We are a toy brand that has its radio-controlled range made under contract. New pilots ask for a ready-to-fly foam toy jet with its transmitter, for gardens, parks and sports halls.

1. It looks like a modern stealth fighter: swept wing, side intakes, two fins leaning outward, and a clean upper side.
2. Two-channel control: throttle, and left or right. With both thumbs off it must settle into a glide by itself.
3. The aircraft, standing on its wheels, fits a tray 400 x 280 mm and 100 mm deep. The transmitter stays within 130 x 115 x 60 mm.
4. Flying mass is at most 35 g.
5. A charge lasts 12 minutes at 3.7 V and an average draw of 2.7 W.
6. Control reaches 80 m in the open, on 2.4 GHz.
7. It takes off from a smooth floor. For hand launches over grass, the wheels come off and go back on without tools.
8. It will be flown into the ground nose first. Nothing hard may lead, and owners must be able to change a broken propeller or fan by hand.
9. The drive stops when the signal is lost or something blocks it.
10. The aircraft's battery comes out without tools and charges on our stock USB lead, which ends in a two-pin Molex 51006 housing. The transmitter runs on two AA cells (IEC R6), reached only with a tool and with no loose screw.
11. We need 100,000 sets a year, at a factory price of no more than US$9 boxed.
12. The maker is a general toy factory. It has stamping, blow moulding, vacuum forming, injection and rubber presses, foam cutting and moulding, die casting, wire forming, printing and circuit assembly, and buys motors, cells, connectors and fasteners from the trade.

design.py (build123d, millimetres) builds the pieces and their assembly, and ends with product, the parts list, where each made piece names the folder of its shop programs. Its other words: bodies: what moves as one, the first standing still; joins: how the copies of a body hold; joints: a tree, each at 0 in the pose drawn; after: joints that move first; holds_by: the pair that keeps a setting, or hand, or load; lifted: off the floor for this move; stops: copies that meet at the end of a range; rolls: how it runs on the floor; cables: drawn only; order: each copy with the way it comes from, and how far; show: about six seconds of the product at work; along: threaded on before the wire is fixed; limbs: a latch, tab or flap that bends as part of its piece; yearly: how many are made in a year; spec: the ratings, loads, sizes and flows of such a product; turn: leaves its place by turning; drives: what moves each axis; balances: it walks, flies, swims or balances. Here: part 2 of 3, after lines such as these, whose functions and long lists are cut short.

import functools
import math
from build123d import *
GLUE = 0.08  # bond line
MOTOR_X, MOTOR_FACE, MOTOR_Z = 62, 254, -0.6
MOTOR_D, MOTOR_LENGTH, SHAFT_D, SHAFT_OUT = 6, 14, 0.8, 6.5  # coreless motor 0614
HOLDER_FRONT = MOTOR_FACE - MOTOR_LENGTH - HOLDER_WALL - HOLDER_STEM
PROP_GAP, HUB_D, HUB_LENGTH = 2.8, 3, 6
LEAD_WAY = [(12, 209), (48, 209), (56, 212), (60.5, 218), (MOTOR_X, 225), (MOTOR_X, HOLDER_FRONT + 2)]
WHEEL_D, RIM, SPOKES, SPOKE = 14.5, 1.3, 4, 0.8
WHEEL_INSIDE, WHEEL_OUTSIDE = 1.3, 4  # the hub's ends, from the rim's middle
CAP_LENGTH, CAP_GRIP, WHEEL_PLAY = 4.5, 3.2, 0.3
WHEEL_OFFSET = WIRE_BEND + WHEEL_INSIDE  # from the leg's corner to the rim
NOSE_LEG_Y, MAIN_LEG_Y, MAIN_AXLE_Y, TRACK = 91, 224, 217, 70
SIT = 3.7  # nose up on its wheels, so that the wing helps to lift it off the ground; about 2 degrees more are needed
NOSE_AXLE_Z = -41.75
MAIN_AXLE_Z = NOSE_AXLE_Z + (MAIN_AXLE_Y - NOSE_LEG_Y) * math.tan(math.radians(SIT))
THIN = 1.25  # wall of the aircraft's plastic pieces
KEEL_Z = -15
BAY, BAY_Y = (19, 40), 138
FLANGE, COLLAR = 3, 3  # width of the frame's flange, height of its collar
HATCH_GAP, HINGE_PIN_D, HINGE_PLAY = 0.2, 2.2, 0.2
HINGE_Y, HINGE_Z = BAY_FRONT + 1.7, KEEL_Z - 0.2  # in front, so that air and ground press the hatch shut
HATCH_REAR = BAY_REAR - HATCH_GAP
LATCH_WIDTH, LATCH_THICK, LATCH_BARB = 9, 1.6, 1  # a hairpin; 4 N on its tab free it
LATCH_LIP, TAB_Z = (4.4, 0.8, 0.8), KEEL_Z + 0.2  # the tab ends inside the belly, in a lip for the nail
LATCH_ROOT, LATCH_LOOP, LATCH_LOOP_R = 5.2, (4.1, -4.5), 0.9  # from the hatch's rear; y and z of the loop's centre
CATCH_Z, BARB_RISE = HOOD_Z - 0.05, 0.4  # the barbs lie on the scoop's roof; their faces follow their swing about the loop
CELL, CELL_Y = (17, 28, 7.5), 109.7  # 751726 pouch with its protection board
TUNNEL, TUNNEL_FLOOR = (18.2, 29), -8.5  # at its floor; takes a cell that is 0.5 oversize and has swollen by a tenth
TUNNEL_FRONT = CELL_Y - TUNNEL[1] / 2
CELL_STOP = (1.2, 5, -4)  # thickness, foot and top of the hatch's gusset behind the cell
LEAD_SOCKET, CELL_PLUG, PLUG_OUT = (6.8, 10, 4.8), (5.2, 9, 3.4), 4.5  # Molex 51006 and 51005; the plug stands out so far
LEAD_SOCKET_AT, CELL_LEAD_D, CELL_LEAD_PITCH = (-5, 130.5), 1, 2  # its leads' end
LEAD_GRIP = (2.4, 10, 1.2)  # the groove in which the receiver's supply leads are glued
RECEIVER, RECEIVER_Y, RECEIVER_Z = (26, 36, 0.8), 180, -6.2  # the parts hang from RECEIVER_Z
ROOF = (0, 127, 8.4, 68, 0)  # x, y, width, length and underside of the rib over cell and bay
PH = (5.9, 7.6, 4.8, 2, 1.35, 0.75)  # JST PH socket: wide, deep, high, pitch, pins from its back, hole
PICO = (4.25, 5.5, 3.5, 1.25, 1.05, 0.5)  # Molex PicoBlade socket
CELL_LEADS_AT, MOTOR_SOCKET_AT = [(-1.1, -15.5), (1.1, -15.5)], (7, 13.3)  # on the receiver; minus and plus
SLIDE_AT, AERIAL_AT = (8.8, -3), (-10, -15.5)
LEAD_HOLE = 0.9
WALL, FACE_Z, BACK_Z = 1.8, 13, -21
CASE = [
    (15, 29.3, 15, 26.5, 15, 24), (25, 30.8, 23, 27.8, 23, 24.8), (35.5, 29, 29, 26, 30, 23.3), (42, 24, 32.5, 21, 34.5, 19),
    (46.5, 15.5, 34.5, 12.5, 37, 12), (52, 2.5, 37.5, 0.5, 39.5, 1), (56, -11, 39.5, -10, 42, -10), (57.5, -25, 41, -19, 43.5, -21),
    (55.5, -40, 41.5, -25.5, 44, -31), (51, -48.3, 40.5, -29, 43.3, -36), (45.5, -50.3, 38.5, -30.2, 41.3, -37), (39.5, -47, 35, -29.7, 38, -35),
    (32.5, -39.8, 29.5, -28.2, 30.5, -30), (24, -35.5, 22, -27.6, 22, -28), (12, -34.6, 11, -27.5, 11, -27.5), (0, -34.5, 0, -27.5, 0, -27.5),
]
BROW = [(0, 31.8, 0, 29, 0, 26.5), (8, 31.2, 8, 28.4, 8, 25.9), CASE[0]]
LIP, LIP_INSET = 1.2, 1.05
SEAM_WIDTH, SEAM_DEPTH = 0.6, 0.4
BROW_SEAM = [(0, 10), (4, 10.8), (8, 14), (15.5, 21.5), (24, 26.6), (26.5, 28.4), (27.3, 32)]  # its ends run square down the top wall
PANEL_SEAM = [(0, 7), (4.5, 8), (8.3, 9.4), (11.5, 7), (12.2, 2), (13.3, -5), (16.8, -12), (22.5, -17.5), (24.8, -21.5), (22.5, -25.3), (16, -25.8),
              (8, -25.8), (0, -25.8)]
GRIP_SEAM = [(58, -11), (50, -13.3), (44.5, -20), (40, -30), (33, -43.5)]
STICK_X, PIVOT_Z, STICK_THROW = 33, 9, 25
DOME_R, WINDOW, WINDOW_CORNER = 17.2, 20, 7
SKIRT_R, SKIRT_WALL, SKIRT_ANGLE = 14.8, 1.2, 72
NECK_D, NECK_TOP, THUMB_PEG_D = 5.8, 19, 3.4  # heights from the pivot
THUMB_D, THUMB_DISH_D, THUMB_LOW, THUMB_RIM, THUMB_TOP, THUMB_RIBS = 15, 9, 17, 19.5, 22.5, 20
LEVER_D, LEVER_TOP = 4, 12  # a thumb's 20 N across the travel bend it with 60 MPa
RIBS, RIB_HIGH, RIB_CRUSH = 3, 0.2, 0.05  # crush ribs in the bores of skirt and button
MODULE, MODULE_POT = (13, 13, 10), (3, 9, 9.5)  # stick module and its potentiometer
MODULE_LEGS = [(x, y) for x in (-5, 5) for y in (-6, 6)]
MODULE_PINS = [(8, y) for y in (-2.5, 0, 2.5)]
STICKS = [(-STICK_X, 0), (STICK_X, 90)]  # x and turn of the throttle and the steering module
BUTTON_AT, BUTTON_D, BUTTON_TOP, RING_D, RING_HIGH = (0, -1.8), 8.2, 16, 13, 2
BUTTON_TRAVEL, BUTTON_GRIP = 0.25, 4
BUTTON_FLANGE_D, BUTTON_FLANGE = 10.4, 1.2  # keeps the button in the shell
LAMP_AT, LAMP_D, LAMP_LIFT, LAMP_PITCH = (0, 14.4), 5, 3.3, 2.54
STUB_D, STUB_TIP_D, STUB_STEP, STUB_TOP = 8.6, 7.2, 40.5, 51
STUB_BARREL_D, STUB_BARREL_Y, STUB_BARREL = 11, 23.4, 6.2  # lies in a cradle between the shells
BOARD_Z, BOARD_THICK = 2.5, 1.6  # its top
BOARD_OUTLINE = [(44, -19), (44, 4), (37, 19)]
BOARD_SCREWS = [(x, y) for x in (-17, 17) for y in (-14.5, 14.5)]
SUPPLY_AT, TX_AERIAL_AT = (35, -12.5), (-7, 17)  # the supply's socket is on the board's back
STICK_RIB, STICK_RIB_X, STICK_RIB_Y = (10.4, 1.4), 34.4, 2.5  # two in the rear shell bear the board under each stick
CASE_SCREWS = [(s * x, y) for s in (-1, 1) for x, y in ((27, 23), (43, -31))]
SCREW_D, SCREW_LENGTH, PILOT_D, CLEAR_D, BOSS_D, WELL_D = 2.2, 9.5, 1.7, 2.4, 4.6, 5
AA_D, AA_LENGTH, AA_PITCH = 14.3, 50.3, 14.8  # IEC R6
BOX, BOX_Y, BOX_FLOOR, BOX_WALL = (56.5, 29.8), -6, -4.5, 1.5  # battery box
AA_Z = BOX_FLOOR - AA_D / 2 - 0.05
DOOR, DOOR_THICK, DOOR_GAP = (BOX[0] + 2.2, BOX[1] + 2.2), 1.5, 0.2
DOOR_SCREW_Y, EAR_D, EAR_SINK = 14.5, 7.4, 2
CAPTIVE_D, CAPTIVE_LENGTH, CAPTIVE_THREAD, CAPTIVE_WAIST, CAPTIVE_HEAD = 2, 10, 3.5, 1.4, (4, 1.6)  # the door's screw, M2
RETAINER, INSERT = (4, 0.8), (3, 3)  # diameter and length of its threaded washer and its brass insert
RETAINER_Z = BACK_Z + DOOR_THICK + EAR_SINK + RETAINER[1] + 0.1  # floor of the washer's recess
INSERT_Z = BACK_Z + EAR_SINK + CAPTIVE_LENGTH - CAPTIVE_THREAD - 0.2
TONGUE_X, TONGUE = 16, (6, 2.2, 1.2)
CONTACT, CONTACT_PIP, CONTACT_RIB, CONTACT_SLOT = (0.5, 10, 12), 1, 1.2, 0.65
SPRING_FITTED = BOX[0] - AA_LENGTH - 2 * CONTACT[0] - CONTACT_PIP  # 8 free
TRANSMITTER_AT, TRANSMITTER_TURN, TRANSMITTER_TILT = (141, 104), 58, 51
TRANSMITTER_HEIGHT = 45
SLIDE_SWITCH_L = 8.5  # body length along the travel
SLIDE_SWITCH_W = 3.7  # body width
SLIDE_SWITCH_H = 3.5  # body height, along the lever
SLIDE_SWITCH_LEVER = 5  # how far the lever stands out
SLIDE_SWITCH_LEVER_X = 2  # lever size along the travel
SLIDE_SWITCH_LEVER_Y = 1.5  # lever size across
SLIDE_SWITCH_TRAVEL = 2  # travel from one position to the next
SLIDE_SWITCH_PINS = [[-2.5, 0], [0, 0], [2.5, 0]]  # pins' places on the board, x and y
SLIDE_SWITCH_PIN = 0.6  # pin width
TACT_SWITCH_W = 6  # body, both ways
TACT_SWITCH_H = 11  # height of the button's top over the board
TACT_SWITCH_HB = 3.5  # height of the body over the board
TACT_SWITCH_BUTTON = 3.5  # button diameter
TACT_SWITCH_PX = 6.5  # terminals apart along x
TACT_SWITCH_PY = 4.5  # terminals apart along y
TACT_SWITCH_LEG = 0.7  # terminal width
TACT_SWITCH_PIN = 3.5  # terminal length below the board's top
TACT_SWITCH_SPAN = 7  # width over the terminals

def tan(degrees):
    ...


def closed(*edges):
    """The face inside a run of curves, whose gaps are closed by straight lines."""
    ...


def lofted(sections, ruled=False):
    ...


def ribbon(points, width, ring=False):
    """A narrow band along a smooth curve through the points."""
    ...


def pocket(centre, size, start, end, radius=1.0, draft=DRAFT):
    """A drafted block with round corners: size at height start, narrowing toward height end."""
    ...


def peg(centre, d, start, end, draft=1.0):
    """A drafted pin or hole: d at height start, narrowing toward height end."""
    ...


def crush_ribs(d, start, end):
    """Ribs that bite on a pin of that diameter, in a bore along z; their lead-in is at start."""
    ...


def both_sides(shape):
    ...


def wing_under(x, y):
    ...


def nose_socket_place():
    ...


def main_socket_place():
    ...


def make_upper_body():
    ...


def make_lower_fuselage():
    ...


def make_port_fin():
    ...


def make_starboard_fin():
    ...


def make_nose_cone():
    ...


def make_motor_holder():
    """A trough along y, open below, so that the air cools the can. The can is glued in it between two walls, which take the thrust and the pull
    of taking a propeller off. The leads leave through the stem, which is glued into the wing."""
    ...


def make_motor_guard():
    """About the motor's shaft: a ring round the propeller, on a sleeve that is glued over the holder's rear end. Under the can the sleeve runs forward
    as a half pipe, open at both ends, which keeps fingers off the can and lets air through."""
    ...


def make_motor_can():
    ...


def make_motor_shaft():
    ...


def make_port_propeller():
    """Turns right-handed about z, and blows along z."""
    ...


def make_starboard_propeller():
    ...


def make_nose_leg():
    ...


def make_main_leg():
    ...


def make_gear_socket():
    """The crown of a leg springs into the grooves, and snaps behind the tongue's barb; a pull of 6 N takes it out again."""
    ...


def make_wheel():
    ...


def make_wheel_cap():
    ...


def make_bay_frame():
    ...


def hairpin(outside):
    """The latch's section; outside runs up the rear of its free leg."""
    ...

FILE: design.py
def make_hatch():
    """A fingernail in the scoop pushes the tab forward, against the way that the ground drags, and then pulls the hatch open by the lip."""
    front, rear, stop = HINGE_Y - 0.3, HATCH_REAR, TUNNEL_FRONT + TUNNEL[1]
    shoulder = (rear - 0.5, CATCH_Z + 3.1)
    barbed = hairpin([(rear - 0.1, TAB_Z), (rear, CATCH_Z), (rear + LATCH_BARB, CATCH_Z + BARB_RISE), (rear + LATCH_BARB, CATCH_Z + 0.8), shoulder])
    lipped = hairpin([(rear + LATCH_LIP[1], TAB_Z), (rear + LATCH_LIP[1], TAB_Z + LATCH_LIP[2]), (rear, TAB_Z + LATCH_LIP[2]), (rear - 0.1, CATCH_Z + 1), shoulder])
    with BuildPart() as hatch:
        with BuildSketch(Plane.XY.offset(KEEL_Z)):
            with Locations((0, (front + rear) / 2)):
                RectangleRounded(BAY[0] - 2 * HATCH_GAP, rear - front, 0.5)
            with Locations((0, rear)):
                Rectangle(LATCH_WIDTH + 2, 2 * LATCH_ROOT, mode=Mode.SUBTRACT)
        extrude(amount=THIN)
        extrude(lipped, amount=LATCH_LIP[0] / 2, both=True)
        for s in (-1, 1):
            extrude(Pos(s * LATCH_LIP[0] / 2, 0) * barbed, amount=(LATCH_WIDTH - LATCH_LIP[0]) / 2, dir=(s, 0, 0))
        for z, thick, long in ((KEEL_Z + THIN, CELL_STOP[0], CELL_STOP[1]), (CELL_STOP[2], CELL_STOP[0] - 0.25, 1.5)):  # keeps the cell in its tunnel
            with BuildSketch(Plane.XY.offset(z)), Locations((0, stop + 0.015 * (z - CELL_STOP[2]) + long / 2)):
                RectangleRounded(thick, long, 0.4)
        loft(ruled=True)
        with Locations(*[(s * (BAY[0] / 2 - 1.5), rear - 1.8, KEEL_Z + THIN) for s in (-1, 1)]):  # it shuts with these against the foam
            Box(THIN, 2.2, COLLAR + 0.2 - THIN, align=(Align.CENTER, Align.CENTER, Align.MIN))
        with BuildSketch(Plane.YZ), Locations((HINGE_Y, HINGE_Z)):
            Circle(HINGE_PIN_D / 2)
        extrude(amount=BAY[0] / 2 + FLANGE - HATCH_GAP, both=True)
    return hatch.part


def make_flight_cell():
    with BuildPart() as cell:
        Box(*CELL, align=(Align.CENTER, Align.CENTER, Align.MIN))
        fillet(cell.edges(), 1)
    return cell.part


# ---------------------------------------------------------------- plugs, switch and receiver
def socket_pins(kind, at):
    return [(at[0] + s * kind[3] / 2, at[1]) for s in (-1, 1)]


def side_socket(kind):
    """Stands on z = 0 with its pins on the x axis; the mouth looks along -y."""
    wide, deep, high, pitch, behind, hole = kind
    with BuildPart() as socket:
        with Locations((0, behind, 0)):
            Box(wide, deep, high, align=(Align.CENTER, Align.MAX, Align.MIN))
        with Locations((0, behind - deep, high / 2)):
            Box(wide - 1, 0.6 * deep, high - 1, align=(Align.CENTER, Align.MIN, Align.CENTER), mode=Mode.SUBTRACT)
        with Locations((0, behind - deep, high)):  # keyway
            Box(1.2, 0.5 * deep, 2, align=(Align.CENTER, Align.MIN, Align.CENTER), mode=Mode.SUBTRACT)
        with Locations(*socket_pins(kind, (0, 0))):
            Cylinder(hole / 2 - 0.06, 2.6, align=(Align.CENTER, Align.CENTER, Align.MAX))
    return socket.part


def plug_back(kind):
    return kind[4] - kind[1] - 1.8


def side_plug(kind):
    wide, deep, high, pitch, behind, hole = kind
    with BuildPart() as plug:
        with Locations((0, plug_back(kind), high / 2)):
            Box(wide - 0.94, 0.6 * deep + 1.8, high - 1, align=(Align.CENTER, Align.MIN, Align.CENTER))
            Box(wide, 0.8, high - 0.4, align=(Align.CENTER, Align.MIN, Align.CENTER))  # grip
        with Locations((0, plug_back(kind), high - 0.5)):  # key
            Box(1, 0.5 * deep + 1.5, 0.8, align=(Align.CENTER, Align.MIN, Align.CENTER))
    return plug.part


def make_battery_socket():
    return side_socket(PH)


def make_battery_plug():
    return side_plug(PH)


def make_lead_socket():
    """The keyed housing on the receiver's supply leads, which enter at y = 0."""
    wide, long, high = CELL_PLUG
    with BuildPart() as socket:
        Box(*LEAD_SOCKET, align=(Align.CENTER, Align.MIN, Align.CENTER))
        chamfer(socket.edges().filter_by(Axis.Y), 0.3)
        with Locations((0, LEAD_SOCKET[1], 0)):
            Box(wide, long - PLUG_OUT, high, align=(Align.CENTER, Align.MAX, Align.CENTER), mode=Mode.SUBTRACT)
            Box(1.2, long - PLUG_OUT, high, align=(Align.CENTER, Align.MAX, Align.MIN), mode=Mode.SUBTRACT)  # keyway
    return socket.part


def make_cell_plug():
    """On the cell's leads, which enter at y = 0."""
    wide, long, high = CELL_PLUG
    with BuildPart() as plug:
        Box(wide + 0.06, long, high, align=(Align.CENTER, Align.MAX, Align.CENTER))
        Box(wide + 1.2, 1.2, high + 1, align=(Align.CENTER, Align.MAX, Align.CENTER))  # grip
        Box(1, long, high / 2 + 0.5, align=(Align.CENTER, Align.MAX, Align.MIN))  # key
    return plug.part


def make_motor_socket():
    return side_socket(PICO)


def make_motor_plug():
    return side_plug(PICO)


def make_slide_switch_body():
    with BuildPart() as body:
        with Locations((0, 0, SLIDE_SWITCH_H / 2)):
            Box(SLIDE_SWITCH_L - 0.4, SLIDE_SWITCH_W - 0.4, SLIDE_SWITCH_H)  # base
            with Locations((0, 0, 0.4)):
                Box(SLIDE_SWITCH_L, SLIDE_SWITCH_W, SLIDE_SWITCH_H - 0.8)  # steel frame folded round it
        with Locations((0, 0, SLIDE_SWITCH_H)):
            Box(SLIDE_SWITCH_LEVER_X + SLIDE_SWITCH_TRAVEL + 0.2, SLIDE_SWITCH_LEVER_Y + 0.2, 2, mode=Mode.SUBTRACT)
        with Locations(*[(x, y, -1.2) for x, y in SLIDE_SWITCH_PINS]):
            Box(SLIDE_SWITCH_PIN, 0.4, 4)
    return body.part


def make_slide_switch_lever():
    with BuildPart() as lever:  # at the -x end of its travel
        with Locations((-SLIDE_SWITCH_TRAVEL / 2, 0, SLIDE_SWITCH_H - 0.95)):
            Box(SLIDE_SWITCH_LEVER_X, SLIDE_SWITCH_LEVER_Y, SLIDE_SWITCH_LEVER + 0.95, align=(Align.CENTER, Align.CENTER, Align.MIN))
    return lever.part


def slide_pins():
    return [(SLIDE_AT[0], SLIDE_AT[1] + along) for along, _ in SLIDE_SWITCH_PINS]


def receiver_outline():
    x, y = RECEIVER[0] / 2, RECEIVER[1] / 2
    half = [(x - 1, -y), (x, 1 - y), (x, y - 1), (x - 1, y)]
    return half + [(-u, v) for u, v in half[::-1]]


def make_receiver():
    with BuildPart() as board:
        with BuildSketch():
            Polygon(*receiver_outline(), align=None)
            with Locations(*[pin for s in (-1, 1) for pin in socket_pins(PICO, (s * MOTOR_SOCKET_AT[0], MOTOR_SOCKET_AT[1]))]):
                Circle(PICO[5] / 2, mode=Mode.SUBTRACT)
            with Locations(AERIAL_AT, *CELL_LEADS_AT, *slide_pins()):
                Circle(LEAD_HOLE / 2, mode=Mode.SUBTRACT)
        extrude(amount=RECEIVER[2])
    return board.part


# ---------------------------------------------------------------- transmitter: outer shapes
def case_outline(z, side=1, roll=0.0, inset=0.0):
    """The case's outline at height z, where its wall has rolled over by that angle from the seam toward the face (side 1) or the back (side -1)."""
    sin, cos = math.sin(math.radians(roll)), math.cos(math.radians(roll))
    share, first = 0.96 * (1 - cos) + 0.04 * sin, 2 if side > 0 else 4
    flip = lambda rows: [[-v if k % 2 == 0 else v for k, v in enumerate(row)] for row in rows]
    runs = []
    for rows in (flip(BROW[:0:-1]) + BROW, CASE + flip(CASE[-2::-1])):
        seam = Edge.make_spline([Vector(*row[:2]) for row in rows], parameters=list(range(len(rows))))
        run = []
        for row in rows:
            rim, edge = Vector(*row[:2]), Vector(*row[first:first + 2])
            inward = Vector(0, -1) if abs(rim.X) == CASE[0][0] else seam.tangent_at(rim).cross(Vector(0, 0, 1))
            run.append(rim + (edge - rim) * share + inward * (inset * cos + 0.4 * sin) + Vector(0, 0, z))
        runs.append(Edge.make_spline(run, parameters=list(range(len(run)))))
    brow, rest = runs
    return closed(brow, rest.trim(0, 0.5), rest.trim(0.5, 1))


@functools.cache
def pillow(side, inset=0.0):
    """The front (1) or the rear (-1) of the case as a solid, or what lies inset inside it."""
    start = (0 if side > 0 else LIP) - side * inset / 2
    end = (FACE_Z if side > 0 else BACK_Z) - side * inset
    return lofted([case_outline(start + (end - start) * math.sin(math.radians(roll)), side, roll, inset) for roll in range(0, 81, 10)][:-1]
                  + [case_outline(start + (end - start) * 0.985, side, 80, inset), case_outline(end, side, 88, inset)])


def dome(radius, low):
    """The round housing of a stick."""
    with BuildPart() as housing:
        with BuildSketch(Plane.XZ):
            with BuildLine():
                Polyline((0, PIVOT_Z + radius), (0, low), (radius + (PIVOT_Z - low) * tan(2), low), (radius, PIVOT_Z))
                RadiusArc((radius, PIVOT_Z), (0, PIVOT_Z + radius), -radius)
            make_face()
        revolve(axis=Axis.Z)
    return Rot(0, 0, 90) * housing.part


def domes(radius, low):
    return [Pos(x, 0) * dome(radius, low) for x, _ in STICKS]


def face_seams():
    """Grooves round the brow, the middle panel and the grips."""
    across = lambda half: [(-x, y) for x, y in half[:0:-1]] + half
    with BuildSketch() as lines:
        add(ribbon(across(BROW_SEAM), SEAM_WIDTH))
        add(both_sides(ribbon(GRIP_SEAM, SEAM_WIDTH)))
        add(ribbon(across(PANEL_SEAM)[1:], SEAM_WIDTH, True))
    with BuildPart() as grooves:
        extrude(Pos(0, 0, -1) * lines.sketch, amount=FACE_Z + 2, dir=(0, 0, 1))
        add(pillow(1, SEAM_DEPTH), mode=Mode.SUBTRACT)
    return grooves.part


def stub_seat():
    """The room of the antenna stub, between the shells."""
    with BuildPart() as seat:
        with BuildSketch():
            low, high, barrel = STUB_BARREL_Y - 0.1, STUB_BARREL_Y + STUB_BARREL + 0.1, STUB_BARREL_D / 2 + 0.1
            Polygon((0, low - 3), (2.5, low - 3), (2.5, low), (barrel, low), (barrel, high), (STUB_D / 2 + 0.1, high), (STUB_D / 2 + 0.1, 35), (0, 35),
                    align=None)
        revolve(axis=Axis.Y)
    return Rot(0, 90, 0) * seat.part


def stub_cradle(side):
    """Three walls that run into the case's: they bear the stub's barrel and back its end."""
    floor, middle = FACE_Z if side > 0 else BACK_Z, (0, STUB_BARREL_Y + 6)
    with BuildPart() as cradle:
        add(pocket(middle, (9, 14.8), floor, 0, 0, 0.5))
        add(pocket(middle, (6, 11), 0, floor, 0, 0.5), mode=Mode.SUBTRACT)
    return cradle.part


def tongue_windows():
    return [Pos(s * TONGUE_X, BOX_Y - BOX[1] / 2 - 1.7, BACK_Z + DOOR_THICK) * pocket((0, 0), (TONGUE[0] + 1.4, 5.6), 20, 0, 0, 1) for s in (-1, 1)]


def contact_places():
    """Plus and minus at one end of the battery box, the bridge at the other; each looks along its own +x."""
    ends = [Location((BOX[0] / 2, BOX_Y + s * AA_PITCH / 2, AA_Z), (0, 0, 180)) for s in (1, -1)]
    return [*ends, Location((-BOX[0] / 2, BOX_Y, AA_Z))]


# ---------------------------------------------------------------- transmitter: pieces
@functools.cache
def make_front_shell():
    with BuildPart() as inside:
        add([peg(at, BOSS_D + 0.4, FACE_Z, BOARD_Z) for at in BOARD_SCREWS])
        add([peg(at, BOSS_D + 0.5, FACE_Z, 0) for at in CASE_SCREWS])
        add(stub_cradle(1))
        add(pillow(1, WALL / 2), mode=Mode.INTERSECT)
    with BuildPart() as shell:
        add(pillow(1))
        add(face_seams(), mode=Mode.SUBTRACT)
        add(domes(DOME_R, 3))
        with BuildSketch(Plane.XZ.offset(-BUTTON_AT[1])):  # the ring round the button
            Polygon((0, FACE_Z - 1), (RING_D / 2, FACE_Z - 1), (RING_D / 2, FACE_Z + 0.4), (RING_D / 2 - 1, FACE_Z + RING_HIGH - 0.4),
                    (RING_D / 2 - 1.7, FACE_Z + RING_HIGH), (0, FACE_Z + RING_HIGH), align=None)
        revolve(axis=Axis((*BUTTON_AT, 0), (0, 0, 1)))
        add(pillow(1, WALL), mode=Mode.SUBTRACT)
        add(domes(DOME_R - WALL, -1), mode=Mode.SUBTRACT)
        add([pocket((x, 0), (WINDOW + 0.7, WINDOW + 0.7), PIVOT_Z + DOME_R + 1, PIVOT_Z + 8, WINDOW_CORNER) for x, _ in STICKS], mode=Mode.SUBTRACT)
        add([peg(BUTTON_AT, BUTTON_D + 0.9, BUTTON_TOP, FACE_Z - 3), peg(LAMP_AT, LAMP_D + 0.4, FACE_Z + 1, FACE_Z - 3)], mode=Mode.SUBTRACT)
        extrude(case_outline(-1, inset=LIP_INSET - 0.1), amount=LIP + 1.2, dir=(0, 0, 1), mode=Mode.SUBTRACT)  # takes the rear shell's lip
        add(inside.part)
        add([peg(at, PILOT_D + 0.05, BOARD_Z, FACE_Z - WALL, 0.5) for at in BOARD_SCREWS], mode=Mode.SUBTRACT)
        add([peg(at, PILOT_D + 0.05, 0, FACE_Z - WALL, 0.5) for at in CASE_SCREWS], mode=Mode.SUBTRACT)
        add(stub_seat(), mode=Mode.SUBTRACT)
    return shell.part


def door_outline(gap):
    with BuildSketch() as outline:
        with Locations((0, BOX_Y)):
            RectangleRounded(DOOR[0] + 2 * gap, DOOR[1] + 2 * gap, 1.5)
        with Locations((0, DOOR_SCREW_Y - 2.5)):
            SlotCenterToCenter(5, EAR_D + 2 * gap, rotation=90)
    return outline.sketch


@functools.cache
def make_rear_shell():
    door_seat, ear_seat = BACK_Z + DOOR_THICK, BACK_Z + DOOR_THICK + EAR_SINK
    screw_floor = BACK_Z + EAR_SINK + CAPTIVE_LENGTH + 0.8
    with BuildPart() as inside:  # battery box, the door's boss, ribs under the sticks, screw wells and cradle
        add(pocket((0, BOX_Y), [v + 2 * BOX_WALL + 0.6 for v in BOX], BACK_Z, BOX_FLOOR + BOX_WALL, 1.5, 0.8))
        add(pocket((0, BOX_Y), [v + 2 * BOX_WALL + 0.4 for v in DOOR], BACK_Z, door_seat + BOX_WALL, 2))
        add(peg((0, DOOR_SCREW_Y), EAR_D + 2 * BOX_WALL + 0.4, BACK_Z, ear_seat + BOX_WALL))
        add(peg((0, DOOR_SCREW_Y), RETAINER[0] + 3, ear_seat, screw_floor + BOX_WALL, 0.5))
        add(pocket((0, DOOR_SCREW_Y - 3.4), (3, 2), ear_seat, screw_floor + BOX_WALL, 0, 0.5))  # ties that boss to the box
        add([pocket((s * STICK_RIB_X, t * STICK_RIB_Y), STICK_RIB, BACK_Z, BOARD_Z - BOARD_THICK, 0, 0.5) for s in (-1, 1) for t in (-1, 1)])
        add([peg(at, WELL_D + 3.2, BACK_Z, 0) for at in CASE_SCREWS])
        add(stub_cradle(-1))
        add(pillow(-1, WALL / 2), mode=Mode.INTERSECT)
    with BuildPart() as shell:
        add(pillow(-1))
        add(pillow(-1, WALL), mode=Mode.SUBTRACT)
        with BuildSketch():  # the lip
            Rectangle(130, 110)
            add(case_outline(0, inset=LIP_INSET), mode=Mode.SUBTRACT)
        extrude(amount=LIP + 1, dir=(0, 0, 1), mode=Mode.SUBTRACT)
        add(inside.part)
        add(pocket((0, BOX_Y), (BOX[0] + 0.3, BOX[1] + 0.3), BACK_Z, BOX_FLOOR, 0, 0.55), mode=Mode.SUBTRACT)
        extrude(Pos(0, 0, BACK_Z - 1) * door_outline(DOOR_GAP), amount=DOOR_THICK + 1, dir=(0, 0, 1), mode=Mode.SUBTRACT)
        add(peg((0, DOOR_SCREW_Y), EAR_D + 2 * DOOR_GAP, door_seat - 0.5, ear_seat), mode=Mode.SUBTRACT)
        add(peg((0, DOOR_SCREW_Y), RETAINER[0] + 0.4, ear_seat, RETAINER_Z), mode=Mode.SUBTRACT)
        add(peg((0, DOOR_SCREW_Y), INSERT[0] + 0.3, ear_seat, INSERT_Z, 0.5), mode=Mode.SUBTRACT)
        add(peg((0, DOOR_SCREW_Y), INSERT[0] - 0.06, INSERT_Z, screw_floor, 0), mode=Mode.SUBTRACT)  # the insert is melted in
        add(tongue_windows(), mode=Mode.SUBTRACT)
        add([peg(at, WELL_D + 0.5, BACK_Z - 1, -BOX_WALL, 0.7) for at in CASE_SCREWS], mode=Mode.SUBTRACT)
        with BuildSketch(Plane.XY.offset(-WALL)), Locations(*CASE_SCREWS):
            Circle(CLEAR_D / 2)
        extrude(amount=WALL, mode=Mode.SUBTRACT)
        plus, minus, bridge = contact_places()
        for place, wide in ((plus, CONTACT[1]), (minus, CONTACT[1]), (bridge, CONTACT[1] + AA_PITCH)):  # ribs that hold the contacts by their edges
            add([place * pocket((0.6, s * (wide / 2 + 0.2)), (2 * CONTACT_RIB + 0.3, 2.4), AA_D / 2 + 0.1, AA_D / 2 - CONTACT[2], 0, 0.6) for s in (-1, 1)])
            with BuildSketch(Plane(place * Pos(0, 0, AA_D / 2 + 0.05) * Rot(90, 0, 0))):
                Polygon((0, 0), (-0.1, -AA_D), (CONTACT_SLOT + 0.2, -AA_D), (CONTACT_SLOT, 0), align=None)
            extrude(amount=wide / 2 - 0.03, both=True, mode=Mode.SUBTRACT)
        with Locations(plus, minus), Locations((0, 0, AA_D / 2)):  # slots for the solder tags
            Box(1.2, 3.4, 4, align=(Align.MIN, Align.CENTER, Align.CENTER), mode=Mode.SUBTRACT)
        add(stub_seat(), mode=Mode.SUBTRACT)
    return shell.part


def make_battery_door():
    edge, under = BOX_Y - DOOR[1] / 2, BACK_Z + DOOR_THICK + 0.06
    with BuildPart() as door:
        extrude(Pos(0, 0, BACK_Z) * door_outline(0), amount=DOOR_THICK, dir=(0, 0, 1))
        add(peg((0, DOOR_SCREW_Y), EAR_D - 0.1, BACK_Z + DOOR_THICK, BACK_Z + DOOR_THICK + EAR_SINK, 3))
        add(peg((0, DOOR_SCREW_Y), WELL_D - 0.2, BACK_Z, BACK_Z + EAR_SINK, 2), mode=Mode.SUBTRACT)
        with BuildSketch(Plane.XY.offset(BACK_Z)), Locations((0, DOOR_SCREW_Y)):
            Circle(CLEAR_D / 2)
        extrude(amount=5, mode=Mode.SUBTRACT)
        for s in (-1, 1):
            with BuildSketch(Plane.YZ.offset(s * TONGUE_X)):
                Polygon((edge, BACK_Z + 1), (edge + 1.1, BACK_Z + 1), (edge + 1.1, under + TONGUE[2]), (edge - TONGUE[1], under + TONGUE[2]),
                        (edge - TONGUE[1], under + 0.3),
                        (edge - TONGUE[1] + 0.6, under), (edge, under), align=None)
            extrude(amount=TONGUE[0] / 2, both=True)
    return door.part


def make_antenna_stub():
    """Along z; the aerial wire runs up its bore."""
    top, tip, root, barrel = STUB_TOP - STUB_BARREL_Y, STUB_TIP_D / 2, STUB_D / 2, STUB_BARREL_D / 2
    step = STUB_STEP - STUB_BARREL_Y
    with BuildPart() as stub:
        with BuildSketch(Plane.XZ):
            with BuildLine():
                Polyline((tip - 0.1, top - tip + 0.1), (tip + 0.05, step + 0.5), (root - 0.2, step - 0.5), (root, STUB_BARREL), (barrel - 0.05, STUB_BARREL),
                         (barrel, 0),
                         (barrel - 1.5, 0), (barrel - 1.6, STUB_BARREL - 2.2), (root - 1.5, STUB_BARREL - 1.2), (root - 1.7, step - 1.5), (tip - 1.45, step),
                         (tip - 1.6, top - 2.8), (tip - 2.6, top - 1.7), (0, top - 1.7), (0, top))
                RadiusArc((0, top), (tip - 0.1, top - tip + 0.1), tip - 0.1)
            make_face()
        revolve(axis=Axis.Z)
    return stub.part


def make_stick_skirt():
    """About the stick's pivot: a ball that closes the window, and the neck."""
    polar = lambda r, degrees: (r * math.sin(math.radians(degrees)), r * math.cos(math.radians(degrees)))
    inner, neck, bore, boss, foot = SKIRT_R - SKIRT_WALL, NECK_D / 2, LEVER_D / 2 + RIB_HIGH - RIB_CRUSH, LEVER_D / 2 + 1.5, 6
    on_ball = lambda r, x: (x, math.sqrt(r * r - x * x))
    rim = polar(SKIRT_R, SKIRT_ANGLE)
    rim_inside = on_ball(inner, rim[1])[::-1]
    with BuildPart() as skirt:
        with BuildSketch(Plane.XZ):
            with BuildLine():
                Polyline(on_ball(inner, boss + 0.1), (boss, foot), (bore + 0.3, foot), (bore, foot + 0.4), (bore - 0.05, LEVER_TOP), (0, LEVER_TOP),
                         (0, SKIRT_R - 0.5), (THUMB_PEG_D / 2, SKIRT_R - 0.5),
                         (THUMB_PEG_D / 2, NECK_TOP - 0.3), (THUMB_PEG_D / 2 + 0.2, NECK_TOP), (neck - 0.05, NECK_TOP), on_ball(SKIRT_R, neck + 0.05))
                RadiusArc(on_ball(SKIRT_R, neck + 0.05), rim, SKIRT_R)
                Line(rim, rim_inside)
                RadiusArc(rim_inside, on_ball(inner, boss + 0.1), -inner)
            make_face()
        revolve(axis=Axis.Z)
        add(crush_ribs(LEVER_D, foot + 0.5, LEVER_TOP))
    return skirt.part


def make_thumb_cap():
    outer, dish, neck, stem = THUMB_D / 2, THUMB_DISH_D / 2, NECK_D / 2, (THUMB_PEG_D - GLUE) / 2
    with BuildPart() as cap:
        with BuildSketch(Plane.XZ):
            with BuildLine():
                Polyline((0, THUMB_TOP - 1.2), (0, SKIRT_R), (stem - 0.3, SKIRT_R), (stem, SKIRT_R + 0.4), (stem, NECK_TOP), (neck, NECK_TOP),
                         (neck + 0.2, THUMB_RIM + 0.6),
                         (dish, THUMB_RIM + 0.6), (outer - 1.4, THUMB_RIM - 0.8), (outer - 1.3, THUMB_LOW), (outer, THUMB_LOW), (outer - 0.1, THUMB_RIM),
                         (dish + 0.7, THUMB_TOP - 0.1), (dish + 0.3, THUMB_TOP), (dish, THUMB_TOP - 0.1))
                TangentArc((0, THUMB_TOP - 1.2), (dish, THUMB_TOP - 0.1), tangent=(1, 0))
            make_face()
        revolve(axis=Axis.Z)
        with BuildPart(mode=Mode.PRIVATE) as notch:  # grooves for the thumb's grip
            with BuildSketch(Plane.XZ):
                Polygon((outer - 0.4, THUMB_RIM - 0.1), (outer + 1, THUMB_RIM - 0.1), (outer + 1, THUMB_TOP), (dish + 1, THUMB_TOP),
                        (dish + 1, THUMB_TOP - 0.9), align=None)
            extrude(amount=0.25, both=True)
        with PolarLocations(0, THUMB_RIBS):
            add(notch.part, mode=Mode.SUBTRACT)
    return cap.part


def make_button():
    """Stands on the switch's plunger, from the board's top."""
    top, low, bore = BUTTON_TOP - BOARD_Z, TACT_SWITCH_H - BUTTON_GRIP, TACT_SWITCH_BUTTON / 2 + RIB_HIGH - RIB_CRUSH
    with BuildPart() as button:
        with BuildSketch(Plane.XZ):
            with BuildLine():
                Polyline((0, top - 0.7), (0, TACT_SWITCH_H), (bore - 0.05, TACT_SWITCH_H), (bore, low + 0.3), (bore + 0.3, low), (BUTTON_FLANGE_D / 2, low),
                         (BUTTON_FLANGE_D / 2, low + BUTTON_FLANGE),
                         (BUTTON_D / 2, low + BUTTON_FLANGE), (BUTTON_D / 2 - 0.1, top - 0.4), (BUTTON_D / 2 - 0.5, top), (BUTTON_D / 2 - 0.9, top))
                TangentArc((0, top - 0.7), (BUTTON_D / 2 - 0.9, top), tangent=(1, 0))
            make_face()
        revolve(axis=Axis.Z)
        add(crush_ribs(TACT_SWITCH_BUTTON, low + 0.4, TACT_SWITCH_H))
    return button.part


def make_stick_module():
    """Stands on z = 0; the lever rocks about x, between the ends of its slot."""
    pivot = PIVOT_Z - BOARD_Z
    with BuildPart() as frame:
        Box(*MODULE, align=(Align.CENTER, Align.CENTER, Align.MIN))
        with Locations((MODULE[0] / 2, 0, 0)):
            Box(*MODULE_POT, align=(Align.MIN, Align.CENTER, Align.MIN))
        with BuildSketch(Plane.YZ), Locations((0, pivot)):
            Circle(2.85)
            side = LEVER_D / 2 / math.cos(math.radians(STICK_THROW))
            Polygon((-side, 0), (side, 0), (side + 6 * tan(STICK_THROW), 6), (-side - 6 * tan(STICK_THROW), 6), align=None)
        extrude(amount=3.05, both=True, mode=Mode.SUBTRACT)
        with BuildSketch(Plane.YZ), Locations((0, pivot)):
            Circle(1.53)
        extrude(amount=MODULE[0] / 2 - 0.5, both=True, mode=Mode.SUBTRACT)
        with Locations(*MODULE_LEGS, *MODULE_PINS):
            Cylinder(0.4, 3, align=(Align.CENTER, Align.CENTER, Align.MAX))
    return frame.part


def make_stick_lever():
    with BuildPart() as lever:
        Cylinder(2.8, 6, rotation=(0, 90, 0))
        Cylinder(1.5, MODULE[0] - 1.2, rotation=(0, 90, 0))
        Cylinder(LEVER_D / 2, LEVER_TOP, align=(Align.CENTER, Align.CENTER, Align.MIN))
    return lever.part


def make_tact_switch_body():
    side, pin = TACT_SWITCH_W / 2, TACT_SWITCH_PX / 2
    # kinked, so that it holds in the board until it is soldered
    leg = [(side - 0.3, 1), (side - 0.3, 1.3), (pin + 0.15, 1.3), (pin + 0.15, 0), (TACT_SWITCH_SPAN / 2, -1), (pin + 0.15, -2), (pin + 0.1, -TACT_SWITCH_PIN),
           (pin - 0.1, -TACT_SWITCH_PIN), (pin - 0.15, -2), (TACT_SWITCH_SPAN / 2 - 0.3, -1), (pin - 0.15, 0), (pin - 0.15, 1)]
    with BuildPart() as body:
        with Locations((0, 0, (TACT_SWITCH_HB - 0.4) / 2)):
            Box(TACT_SWITCH_W, TACT_SWITCH_W, TACT_SWITCH_HB - 0.4)
        with Locations((0, 0, TACT_SWITCH_HB - 0.2)):
            Box(TACT_SWITCH_W - 0.3, TACT_SWITCH_W - 0.3, 0.4)  # the steel cover
        with Locations(*[(s * 0.38 * TACT_SWITCH_W, t * 0.38 * TACT_SWITCH_W, TACT_SWITCH_HB + 0.1) for s in (-1, 1) for t in (-1, 1)]):
            Cylinder(0.07 * TACT_SWITCH_W, 0.2)  # the pegs that rivet it on
        with Locations((0, 0, TACT_SWITCH_HB)):
            Cylinder(TACT_SWITCH_BUTTON / 2 + 0.1, 2.6, mode=Mode.SUBTRACT)
        for y in (-TACT_SWITCH_PY / 2, TACT_SWITCH_PY / 2):
            with BuildSketch(Plane.XZ.offset(y)):
                with BuildLine():
                    Polyline(*leg, close=True)
                make_face()
                mirror(about=Plane.YZ)
            extrude(amount=TACT_SWITCH_LEG / 2, both=True)
    return body.part


def make_tact_switch_button():
    with BuildPart() as button:
        with Locations((0, 0, TACT_SWITCH_HB - 0.8)):
            Cylinder(TACT_SWITCH_BUTTON / 2, TACT_SWITCH_H - TACT_SWITCH_HB + 0.8, align=(Align.CENTER, Align.CENTER, Align.MIN))
        chamfer(button.faces().sort_by(Axis.Z)[-1].edges(), 0.15)
    return button.part


def make_lamp():
    with BuildPart() as lamp:
        Cylinder(LAMP_D / 2, 8.6, align=(Align.CENTER, Align.CENTER, Align.MIN))
        fillet(lamp.edges().group_by(Axis.Z)[-1], LAMP_D / 2 - 0.1)
        Cylinder(LAMP_D / 2 + 0.4, 1, align=(Align.CENTER, Align.CENTER, Align.MIN))
        with GridLocations(LAMP_PITCH, 0, 2, 1):
            Cylinder(0.38, LAMP_LIFT + 3, align=(Align.CENTER, Align.CENTER, Align.MAX))
    return lamp.part


def module_holes(x, turn, pins):
    return [tuple((Location((x, 0, 0), (0, 0, turn)) * Pos(*pin)).position)[:2] for pin in pins]


def button_pins():
    return [(BUTTON_AT[0] + s * TACT_SWITCH_PX / 2, BUTTON_AT[1] + t * TACT_SWITCH_PY / 2) for t in (-1, 1) for s in (-1, 1)]


def lamp_pins():
    return [(LAMP_AT[0] + s * LAMP_PITCH / 2, LAMP_AT[1]) for s in (-1, 1)]


def make_transmitter_board():
    with BuildPart() as board:
        with BuildSketch():
            Polygon(*BOARD_OUTLINE, *[(-x, y) for x, y in BOARD_OUTLINE[::-1]], align=None)
            with Locations(*BOARD_SCREWS):
                Circle(CLEAR_D / 2, mode=Mode.SUBTRACT)
            with Locations(*[hole for x, turn in STICKS for hole in module_holes(x, turn, MODULE_LEGS + MODULE_PINS)], TX_AERIAL_AT, *lamp_pins()):
                Circle(LEAD_HOLE / 2, mode=Mode.SUBTRACT)
            with Locations(*button_pins()):
                Circle(0.5, mode=Mode.SUBTRACT)
            with Locations(*socket_pins(PH, SUPPLY_AT)):
                Circle(PH[5] / 2, mode=Mode.SUBTRACT)
        extrude(amount=BOARD_THICK)
    return board.part

def battery_contact(pips, springs, tag):
    """A plate on x = 0 with pips and conical springs at these y; its edge stands on the box's floor."""
    spots, floor = pips + springs, AA_D / 2 + 0.05
    with BuildPart() as contact:
        with Locations((0, 0, floor)):
            Box(CONTACT[0], CONTACT[1] + max(spots) - min(spots), CONTACT[2], align=(Align.MIN, Align.CENTER, Align.MAX))
            if tag:
                Box(CONTACT[0], 3, BOX_WALL + 2, align=(Align.MIN, Align.CENTER, Align.MIN))
        for y in pips:
            with Locations(Plane.YZ.offset(CONTACT[0])), Locations((y, 0)):
                Cone(2.5, 1.8, CONTACT_PIP, align=(Align.CENTER, Align.CENTER, Align.MIN))
        for y in springs:
            with BuildSketch(Plane.XY), Locations((CONTACT[0], y)):
                turns = [(SPRING_FITTED * k / 8, 3.7 - 0.22 * k - 0.35 * (k % 2)) for k in range(9)]
                Polygon(*turns, *[(x, r - 0.6) for x, r in turns[::-1]], align=None)
            revolve(axis=Axis((0, y, 0), (1, 0, 0)))
    return contact.part


def make_plus_contact():
    return battery_contact([0], [], True)


def make_minus_contact():
    return battery_contact([], [0], True)


def make_bridge_contact():
    return battery_contact([-AA_PITCH / 2], [AA_PITCH / 2], False)


def make_aa_cell():
    with BuildPart() as cell:
        Cylinder(AA_D / 2, AA_LENGTH - 1.2, align=(Align.CENTER, Align.CENTER, Align.MIN))
        fillet(cell.edges().filter_by(GeomType.CIRCLE), 0.5)
        Cylinder(2.55, AA_LENGTH, align=(Align.CENTER, Align.CENTER, Align.MIN))
    return cell.part


def make_screw():
    with BuildPart() as screw:
        with BuildSketch(Plane.XZ):
            Polygon((0, -SCREW_LENGTH), (0.2, -SCREW_LENGTH), (SCREW_D / 2, 1.76 - SCREW_LENGTH), (SCREW_D / 2, 0), (2.1, 0), (2.1, 1.06), (1.4, 1.83),
                    (0, 1.83), align=None)
        revolve(axis=Axis.Z)
        with Locations((0, 0, 1.83)), PolarLocations(0, 2, 0, 180):
            Box(2.1, 0.5, 2, mode=Mode.SUBTRACT)
    return screw.part


def make_door_screw():
    """Threaded at its tip only; the washer slides on its waist, and keeps it in the door."""
    waist, head, shoulder = CAPTIVE_WAIST / 2, CAPTIVE_HEAD[0] / 2, CAPTIVE_THREAD - CAPTIVE_LENGTH
    with BuildPart() as screw:
        with BuildSketch(Plane.XZ):
            Polygon((0, -CAPTIVE_LENGTH), (waist, -CAPTIVE_LENGTH), (CAPTIVE_D / 2, 0.3 - CAPTIVE_LENGTH), (CAPTIVE_D / 2, shoulder), (waist, shoulder),
                    (waist, 0), (head, 0), (head, 0.8), (head - 0.8, CAPTIVE_HEAD[1]), (0, CAPTIVE_HEAD[1]), align=None)
        revolve(axis=Axis.Z)
        with Locations((0, 0, CAPTIVE_HEAD[1])), PolarLocations(0, 2, 0, 180):
            Box(2, 0.5, 2, mode=Mode.SUBTRACT)
    return screw.part


def ring(d, length):
    """With an M2 thread, from z = 0 down."""
    with BuildPart() as part:
        Cylinder(d / 2, length, align=(Align.CENTER, Align.CENTER, Align.MAX))
        Hole(CAPTIVE_D / 2)
    return part.part


def make_retaining_washer():
    return ring(*RETAINER)


def make_insert():
    return ring(*INSERT)


# ---------------------------------------------------------------- places
AIR = Pos(0, NOSE_LEG_Y, WHEEL_D / 2) * Rot(-SIT, 0, 0) * Pos(0, -NOSE_LEG_Y, -NOSE_AXLE_Z)
AFT = Rot(-90, 0, 0)  # z to the tail, y down
RADIO = AIR * Location((0, RECEIVER_Y, RECEIVER_Z + RECEIVER[2]), (0, 180, 0))
RADIO_TOP = RADIO * Pos(0, 0, RECEIVER[2])
SLIDER = RADIO_TOP * Location((*SLIDE_AT, 0), (0, 0, -90))  # the lever stands aft, at off; forward is on
CONNECTOR_Z = KEEL_Z + THIN + LEAD_SOCKET[2] / 2
CONNECTOR = AIR * Pos(*LEAD_SOCKET_AT, CONNECTOR_Z)
MOTOR_SOCKETS = [RADIO_TOP * Location((-s * MOTOR_SOCKET_AT[0], MOTOR_SOCKET_AT[1], 0), (0, 0, 180)) for s in (1, -1)]
MOTORS = [AIR * Pos(s * MOTOR_X, MOTOR_FACE, MOTOR_Z) * AFT for s in (1, -1)]
AXLES = [(WHEEL_OFFSET, NOSE_LEG_Y, NOSE_AXLE_Z), *[(s * TRACK / 2, MAIN_AXLE_Y, MAIN_AXLE_Z) for s in (1, -1)]]
WHEELS = [AIR * Location(at, (0, 90 if at[0] > 0 else -90, 0)) for at in AXLES]
HAND = Location((*TRANSMITTER_AT, TRANSMITTER_HEIGHT), (0, 0, TRANSMITTER_TURN)) * Rot(TRANSMITTER_TILT, 0, 0)
DECK = HAND * Pos(0, 0, BOARD_Z)
SUPPLY = DECK * Location((*SUPPLY_AT, -BOARD_THICK), (0, 180, 0))
PIVOTS = [HAND * Location((x, 0, PIVOT_Z), (0, 0, turn)) for x, turn in STICKS]
CONTACTS = [HAND * place for place in contact_places()]

if __name__ == "__main__":
    holder, guard, can, shaft = make_motor_holder(), make_motor_guard(), make_motor_can(), make_motor_shaft()
    gear_socket, wheel, wheel_cap = make_gear_socket(), make_wheel(), make_wheel_cap()
    motor_socket, motor_plug = make_motor_socket(), make_motor_plug()
    module, lever, skirt, thumb_cap = make_stick_module(), make_stick_lever(), make_stick_skirt(), make_thumb_cap()
    aa_cell, screw = make_aa_cell(), make_screw()
    aa_end = BOX[0] / 2 - CONTACT[0] - SPRING_FITTED
    assembly = Compound(children=[
        AIR * make_upper_body(),  # Upper body-1
        AIR * make_lower_fuselage(),  # Lower fuselage-1
        AIR * make_port_fin(),  # Port fin-1
        AIR * make_starboard_fin(),  # Starboard fin-1
        AIR * make_nose_cone(),  # Nose cone-1
        *[AIR * Pos(s * MOTOR_X, MOTOR_FACE, MOTOR_Z) * holder for s in (1, -1)],  # Motor holder
        *[place * guard for place in MOTORS],  # Motor guard
        *[place * can for place in MOTORS],  # Motor
        *[place * shaft for place in MOTORS],  # Motor shaft
        MOTORS[0] * Pos(0, 0, PROP_GAP) * make_port_propeller(),  # Port propeller-1
        MOTORS[1] * Pos(0, 0, PROP_GAP) * make_starboard_propeller(),  # Starboard propeller-1
        *[AIR * place * gear_socket for place in (nose_socket_place(), main_socket_place())],  # Gear socket
        AIR * make_nose_leg(),  # Nose leg-1
        AIR * make_main_leg(),  # Main leg-1
        *[place * wheel for place in WHEELS],  # Wheel
        *[place * Pos(0, 0, WHEEL_OUTSIDE + WHEEL_PLAY) * wheel_cap for place in WHEELS],  # Wheel cap
        AIR * make_bay_frame(),  # Bay frame-1
        AIR * make_hatch(),  # Hatch-1
        AIR * Pos(0, CELL_Y, TUNNEL_FLOOR) * make_flight_cell(),  # Flight cell-1
        RADIO * make_receiver(),  # Receiver-1
        SLIDER * make_slide_switch_body(),  # Slide switch-1
        SLIDER * make_slide_switch_lever(),  # Slide lever-1
        CONNECTOR * make_lead_socket(),  # Lead socket-1
        CONNECTOR * Pos(0, LEAD_SOCKET[1] + PLUG_OUT) * make_cell_plug(),  # Cell plug-1
        *[place * motor_socket for place in MOTOR_SOCKETS],  # Motor socket
        *[place * motor_plug for place in MOTOR_SOCKETS],  # Motor plug
        HAND * make_front_shell(),  # Front shell-1
        HAND * make_rear_shell(),  # Rear shell-1
        HAND * make_battery_door(),  # Battery door-1
        HAND * Pos(0, STUB_BARREL_Y) * AFT * make_antenna_stub(),  # Antenna stub-1
        DECK * Pos(0, 0, -BOARD_THICK) * make_transmitter_board(),  # Transmitter board-1
        *[place * Pos(0, 0, BOARD_Z - PIVOT_Z) * module for place in PIVOTS],  # Stick module
        *[place * lever for place in PIVOTS],  # Stick lever
        *[place * skirt for place in PIVOTS],  # Stick skirt
        *[place * thumb_cap for place in PIVOTS],  # Thumb cap
        DECK * Pos(*BUTTON_AT) * make_tact_switch_body(),  # Tact switch-1
        DECK * Pos(*BUTTON_AT) * make_tact_switch_button(),  # Tact plunger-1
        DECK * Pos(*BUTTON_AT) * make_button(),  # Button-1
        DECK * Pos(*LAMP_AT, LAMP_LIFT) * make_lamp(),  # Lamp-1
        SUPPLY * make_battery_socket(),  # Battery socket-1
        SUPPLY * make_battery_plug(),  # Battery plug-1
        CONTACTS[0] * make_plus_contact(),  # Plus contact-1
        CONTACTS[1] * make_minus_contact(),  # Minus contact-1
        CONTACTS[2] * make_bridge_contact(),  # Bridge contact-1
        *[HAND * Location((-s * aa_end, BOX_Y + s * AA_PITCH / 2, AA_Z), (0, s * 90, 0)) * aa_cell for s in (1, -1)],  # AA cell
        *[DECK * Location((*at, -BOARD_THICK), (180, 0, 0)) * screw for at in BOARD_SCREWS],  # Screw
        *[HAND * Location((*at, -BOX_WALL), (180, 0, 0)) * screw for at in CASE_SCREWS],  # Screw
        HAND * Location((0, DOOR_SCREW_Y, BACK_Z + EAR_SINK), (180, 0, 0)) * make_door_screw(),  # Door screw-1
        HAND * Location((0, DOOR_SCREW_Y, RETAINER_Z - RETAINER[1]), (180, 0, 0)) * make_retaining_washer(),  # Retaining washer-1
        HAND * Location((0, DOOR_SCREW_Y, INSERT_Z), (180, 0, 0)) * make_insert(),  # Insert-1
    ])


# ---------------------------------------------------------------- product
def point(place, *at):
    return [round(v, 3) for v in (place * Pos(*at)).position]


def way(place, *to):
    return [round(v, 5) for v in (place * Pos(*to)).position - place.position]


def run(place, points):
    """A cable through points that are given in that place's coordinates."""
    spots = [Vector(point(place, *p)) for p in points]
    ahead = [(b - a).normalized() for a, b in zip(spots, spots[1:])]
    return [["airframe", list(p), list((a + b).normalized())] for p, a, b in zip(spots, [ahead[0], *ahead], [*ahead, ahead[-1]])]


def motor_lead(side, pole):
    """From the plug on the receiver, up into the groove under the wing and along the holder's stem. The port pair has half a twist behind its plug."""
    d, start, low = pole * PICO[3] / 2, RECEIVER_Y + MOTOR_SOCKET_AT[1] - plug_back(PICO), RECEIVER_Z - PICO[2] / 2
    x, y = MOTOR_SOCKET_AT[0] + d, LEAD_WAY[0][1] - 0.7 * d
    pin = MOTOR_SOCKET_AT[0] - side * d  # plus is on pin 1 of both plugs
    twist = (x - pin) / 2
    points = [(pin, start, low), (pin, start + 2, low), (pin + 1, start + 6, low + 3), (x + 4.5 - twist, y - 0.8, twist - 2.4), (17, y, -0.6),
              (22, y, wing_under(22, y) + 0.7), (30, y, wing_under(30, y) + 0.6)]
    points += [(u + 0.7 * d * k / 3, v - 0.7 * d * (1 - k / 3), wing_under(u, v) + 0.6 - 0.5 * k) for k, (u, v) in enumerate(LEAD_WAY[1:4])]
    points += [(MOTOR_X + d, LEAD_WAY[4][1], 1.5), (MOTOR_X + d, HOLDER_FRONT + 4, MOTOR_Z), (MOTOR_X + d, MOTOR_FACE - MOTOR_LENGTH, MOTOR_Z)]
    return run(AIR, [(side * u, v, z) for u, v, z in points])


def half_turn(centre, start, toward):
    """Points of a half circle: start and toward lead from its centre to its first and its middle point."""
    return [tuple(Vector(centre) + Vector(start) * math.cos(k * math.pi / 4) + Vector(toward) * math.sin(k * math.pi / 4)) for k in range(5)]


def cell_lead(pole):
    """40 long: from the cell's corner, aft through the bay and round into its plug."""
    x, start, end = LEAD_SOCKET_AT[0], CELL_Y + CELL[1] / 2, LEAD_SOCKET_AT[1] + LEAD_SOCKET[1] + PLUG_OUT
    radius, z = -x + pole * CELL_LEAD_PITCH / 2, TUNNEL_FLOOR + CELL[2] / 2
    return run(AIR, [(radius, start, z), (radius, start + 3, z), (radius, end - 6, CONNECTOR_Z),
                     *half_turn((0, end, CONNECTOR_Z), (radius, 0, 0), (0, 4.2 + 0.55 * pole, 0))])


def receiver_lead(pole):
    """From the receiver's back through the groove, and then 35 free: with the hatch open, socket and plug hang 20 clear of the belly."""
    x, y, radius = LEAD_SOCKET_AT[0] - pole * CELL_LEAD_PITCH / 2, LEAD_SOCKET_AT[1], 4.5
    hole, start, back = -pole * CELL_LEADS_AT[1][0], RECEIVER_Y + CELL_LEADS_AT[1][1], RECEIVER_Z + RECEIVER[2]
    grip, end, z = -pole * LEAD_GRIP[0] / 4, ROOF[1] + ROOF[3] / 2, LEAD_GRIP[2] / 2
    return run(AIR, [(hole, start, back), (hole, start, z - 3.5), (0.8 * hole, start - 1, z - 1), (grip, end, z), (grip, end - 6, z),
                     (grip - 0.3, end - LEAD_GRIP[1], -0.8), (x, y + 9, CONNECTOR_Z + 2 * radius),
                     *half_turn((x, y, CONNECTOR_Z + radius), (0, 0, radius), (0, -radius, 0))])


def supply_lead(pole):
    """From a contact's tag over the battery box, and back along its side to the plug: with this loop the open shells lie side by side."""
    x, y, z = SUPPLY_AT[0] + pole * PH[3] / 2, SUPPLY_AT[1] + plug_back(PH), BOARD_Z - BOARD_THICK - PH[2] / 2
    tag, level, middle, radius = BOX_Y + pole * AA_PITCH / 2, -1.9, y - 2, 4.5 + 0.7 * pole
    return run(HAND, [(BOX[0] / 2 - CONTACT[0], tag, level), (23, tag, level), (8, middle + radius + 2 + pole, level),
                      *half_turn((-3, middle, level), (0, radius, 0), (-radius, 0, 0)), (x - radius, middle - radius, level),
                      (x - 0.3 * radius, middle - 0.7 * radius, z), (x, middle, z), (x, y, z)])


def made(folder, material, finish, **more):
    return {"folder": folder, "material": material, "finish": finish, **more}


def bought(name, material, finish, grams, **more):
    return {"bought": name, "material": material, "finish": finish, "grams": grams, **more}


def m2(male, start, end):
    return [{"male": male, "d": CAPTIVE_D, "pitch": 0.4, "from": [0, 0, start], "to": [0, 0, end]}]


def put(*copies, direction, travel=30):
    return {"put": list(copies), "from": direction, "travel": travel}


FOAM, BLACK, GREY = "#3a393c plastic", "#1c1c1e plastic", "#404044 plastic"
MOTOR = "coreless motor 6 x 14, shaft 0.8, 3.7 V, 0.8 A, 50000 rpm unloaded"
STICK = "one-axis joystick module 13 x 13, 4 mm lever, 5k potentiometer, with centring spring"
SLIDE = "slide switch SPDT, 8.5 x 3.7, 2 mm travel, lever 5"
TACT = "tactile switch 6 x 6 x 11, through-hole, 1.6 N"
UP, DOWN, FORWARD, REARWARD, PORT, STARBOARD = (way(AIR, *to) for to in ((0, 0, 1), (0, 0, -1), (0, -1, 0), (0, 1, 0), (1, 0, 0), (-1, 0, 0)))
FRONT, BEHIND = way(HAND, 0, 0, 1), way(HAND, 0, 0, -1)
SIDES = ("port", "starboard")
WHEEL_NAMES = ("nose wheel", "port wheel", "starboard wheel")
STICK_NAMES = ("throttle stick", "steering stick")
ON_TRANSMITTER_BOARD = ["Tact switch-1", "Lamp-1", "Battery socket-1", "Stick module-1", "Stick module-2"]
ON_RECEIVER = ["Slide switch-1", "Motor socket-1", "Motor socket-2"]
CONTACT_COPIES = ["Plus contact-1", "Minus contact-1", "Bridge contact-1"]

product = {
    "name": "Two-channel foam toy jet with transmitter",
    "yearly": 100000,
    "pieces": {
        # The four foam pieces are EPP beads, steam moulded to FOAM_DENSITY, with the beads' grain on their skin
        "Upper body": made("upper_body", "foam", FOAM),
        "Lower fuselage": made("lower_fuselage", "foam", FOAM),
        "Port fin": made("port_fin", "foam", FOAM),
        "Starboard fin": made("starboard_fin", "foam", FOAM),
        "Nose cone": made("nose_cone", "rubber EPDM", "black rubber"),
        "Motor holder": made("motor_holder", "PA6", BLACK),
        "Motor guard": made("motor_guard", "PA6", BLACK),
        "Port propeller": made("port_propeller", "PA6", BLACK),
        "Starboard propeller": made("starboard_propeller", "PA6", BLACK),
        "Gear socket": made("gear_socket", "ABS", BLACK),
        "Nose leg": made("nose_leg", "stainless spring steel 301", "stainless steel", flexible=True),
        "Main leg": made("main_leg", "stainless spring steel 301", "stainless steel", flexible=True),
        "Wheel": made("wheel", "PP", BLACK),
        "Wheel cap": made("wheel_cap", "PA6", BLACK),
        "Bay frame": made("bay_frame", "ABS", BLACK),
        "Hatch": made("hatch", "PP", BLACK),
        "Receiver": made("receiver", "FR4", "green"),
        "Front shell": made("front_shell", "ABS", GREY),
        "Rear shell": made("rear_shell", "ABS", GREY),
        "Battery door": made("battery_door", "ABS", GREY),
        "Antenna stub": made("antenna_stub", "ABS", GREY),
        "Stick skirt": made("stick_skirt", "ABS", BLACK),
        "Thumb cap": made("thumb_cap", "ABS", GREY),
        "Button": made("button", "ABS", GREY),
        "Transmitter board": made("transmitter_board", "FR4", "green"),
        "Motor": bought(MOTOR, "steel, nickel plated", "nickel", 1.6),
        "Motor shaft": bought(MOTOR, "stainless steel", "steel", 0.1),
        "Flight cell": bought("lithium polymer pouch cell 751726, 3.7 V, 180 mAh, 20C, with protection board and thermistor", "foil pouch, lithium polymer",
                              "silver foil", 5.2),
        "Slide switch": bought(SLIDE, "zinc steel", "zinc steel", 0.24),
        "Slide lever": bought(SLIDE, "pom", "black plastic", 0.04),
        "Battery socket": bought("JST PH socket, 2 pins, 2.0 pitch, side entry, 2 A", "pa6", "white plastic", 0.15),
        "Battery plug": bought("JST PH plug, 2 pins, 2.0 pitch, 2 A", "pa6", "white plastic", 0.1),
        "Lead socket": bought("Molex 51006 wire-to-wire housing, 2 pins, 2.0 pitch, 2 A, on flying leads", "pa6", "white plastic", 0.2),
        "Cell plug": bought("Molex 51005 wire-to-wire plug, 2 pins, 2.0 pitch, 2 A, on the cell's leads", "pa6", "white plastic", 0.1),
        "Motor socket": bought("PicoBlade socket, 2 pins, 1.25 pitch, side entry, 1.5 A on AWG 30", "pa6", "white plastic", 0.06),
        "Motor plug": bought("PicoBlade plug, 2 pins, 1.25 pitch, 1.5 A on AWG 30", "pa6", "white plastic", 0.04),
        "Stick module": bought(STICK, "zinc steel", "zinc steel", 3),
        "Stick lever": bought(STICK, "zinc steel", "steel", 1.5),
        "Tact switch": bought(TACT, "pa6", "black plastic", 0.25),
        "Tact plunger": bought(TACT, "pom", "black plastic", 0.1),
        "Lamp": bought("LED 5 mm, red, 2 V, 20 mA", "epoxy", "#b01018 plastic", 0.3),
        "Plus contact": bought("AA battery contact, positive, with barbed edges and solder tag", "spring steel, nickel plated", "nickel", 0.6, flexible=True),
        "Minus contact": bought("AA battery contact, negative, conical spring 8 free, with barbed edges and solder tag", "spring steel, nickel plated",
                                "nickel", 0.8, flexible=True),
        "Bridge contact": bought("AA battery contact, dual, conical spring 8 free, with barbed edges", "spring steel, nickel plated", "nickel", 1.5,
                                 flexible=True),
        "AA cell": {"bought": "CELL AA", "grams": 23},
        "Screw": {"bought": "TAPPING 2.2x9.5"},
        "Door screw": bought("captive pan head screw M2 x 10, cross recess, waisted", "zinc steel", "zinc steel", 0.27,
                             threads=m2(True, CAPTIVE_THREAD - CAPTIVE_LENGTH, -CAPTIVE_LENGTH)),
        "Retaining washer": bought("threaded retaining washer for captive screws, M2, 4 x 0.8", "zinc steel", "zinc steel", 0.06),
        "Insert": {"bought": "INSERT M2x3"},
    },
    "bodies": {
        "airframe": ["Upper body-1"],
        **{f"{side} propeller": [f"{side.capitalize()} propeller-1", f"Motor shaft-{k}"] for k, side in enumerate(SIDES, 1)},
        **{name: [f"Wheel-{k}"] for k, name in enumerate(WHEEL_NAMES, 1)},
        "hatch": ["Hatch-1"],
        "switch": ["Slide lever-1"],
        **{name: [f"Stick lever-{k}", f"Stick skirt-{k}", f"Thumb cap-{k}"] for k, name in enumerate(STICK_NAMES, 1)},
        "button": ["Tact plunger-1", "Button-1"],
    },
    "joins": [
        # The receiver is sealed in the foam for good; cell, propellers and legs come off by hand.
        *[[copy, "Upper body-1", "glue"]
          for copy in ("Lower fuselage-1", "Port fin-1", "Starboard fin-1", "Nose cone-1", "Motor holder-1", "Motor holder-2", "Receiver-1")],
        # The sockets' tongues are left dry.
        *[[copy, "Lower fuselage-1", "glue"] for copy in ("Nose cone-1", "Bay frame-1", "Gear socket-1", "Gear socket-2")],
        *[[f"Motor-{k}", f"Motor holder-{k}", "glue"] for k in (1, 2)],
        *[[f"Motor guard-{k}", f"Motor holder-{k}", "glue"] for k in (1, 2)],
        *[[f"{side.capitalize()} propeller-1", f"Motor shaft-{k}", "press"] for k, side in enumerate(SIDES, 1)],
        ["Nose leg-1", "Gear socket-1", "snap"], ["Main leg-1", "Gear socket-2", "snap"],
        *[[f"Wheel cap-{k}", leg, "glue"] for k, leg in enumerate(("Nose leg-1", "Main leg-1", "Main leg-1"), 1)],
        *[[copy, "Receiver-1", "solder"] for copy in ON_RECEIVER],
        *[[copy, "Transmitter board-1", "solder"] for copy in ON_TRANSMITTER_BOARD],
        # The plugs are held by the detents of their housings, and pull out by hand
        *[[f"Motor plug-{k}", f"Motor socket-{k}", "press"] for k in (1, 2)],
        ["Cell plug-1", "Lead socket-1", "press"], ["Battery plug-1", "Battery socket-1", "press"],
        ["Insert-1", "Rear shell-1", "press"],
        *[[f"Stick skirt-{k}", f"Stick lever-{k}", "press"] for k in (1, 2)],
        *[[f"Thumb cap-{k}", f"Stick skirt-{k}", "glue"] for k in (1, 2)],
        ["Button-1", "Tact plunger-1", "press"],
        *[[copy, "Rear shell-1", "press"] for copy in CONTACT_COPIES],
    ],
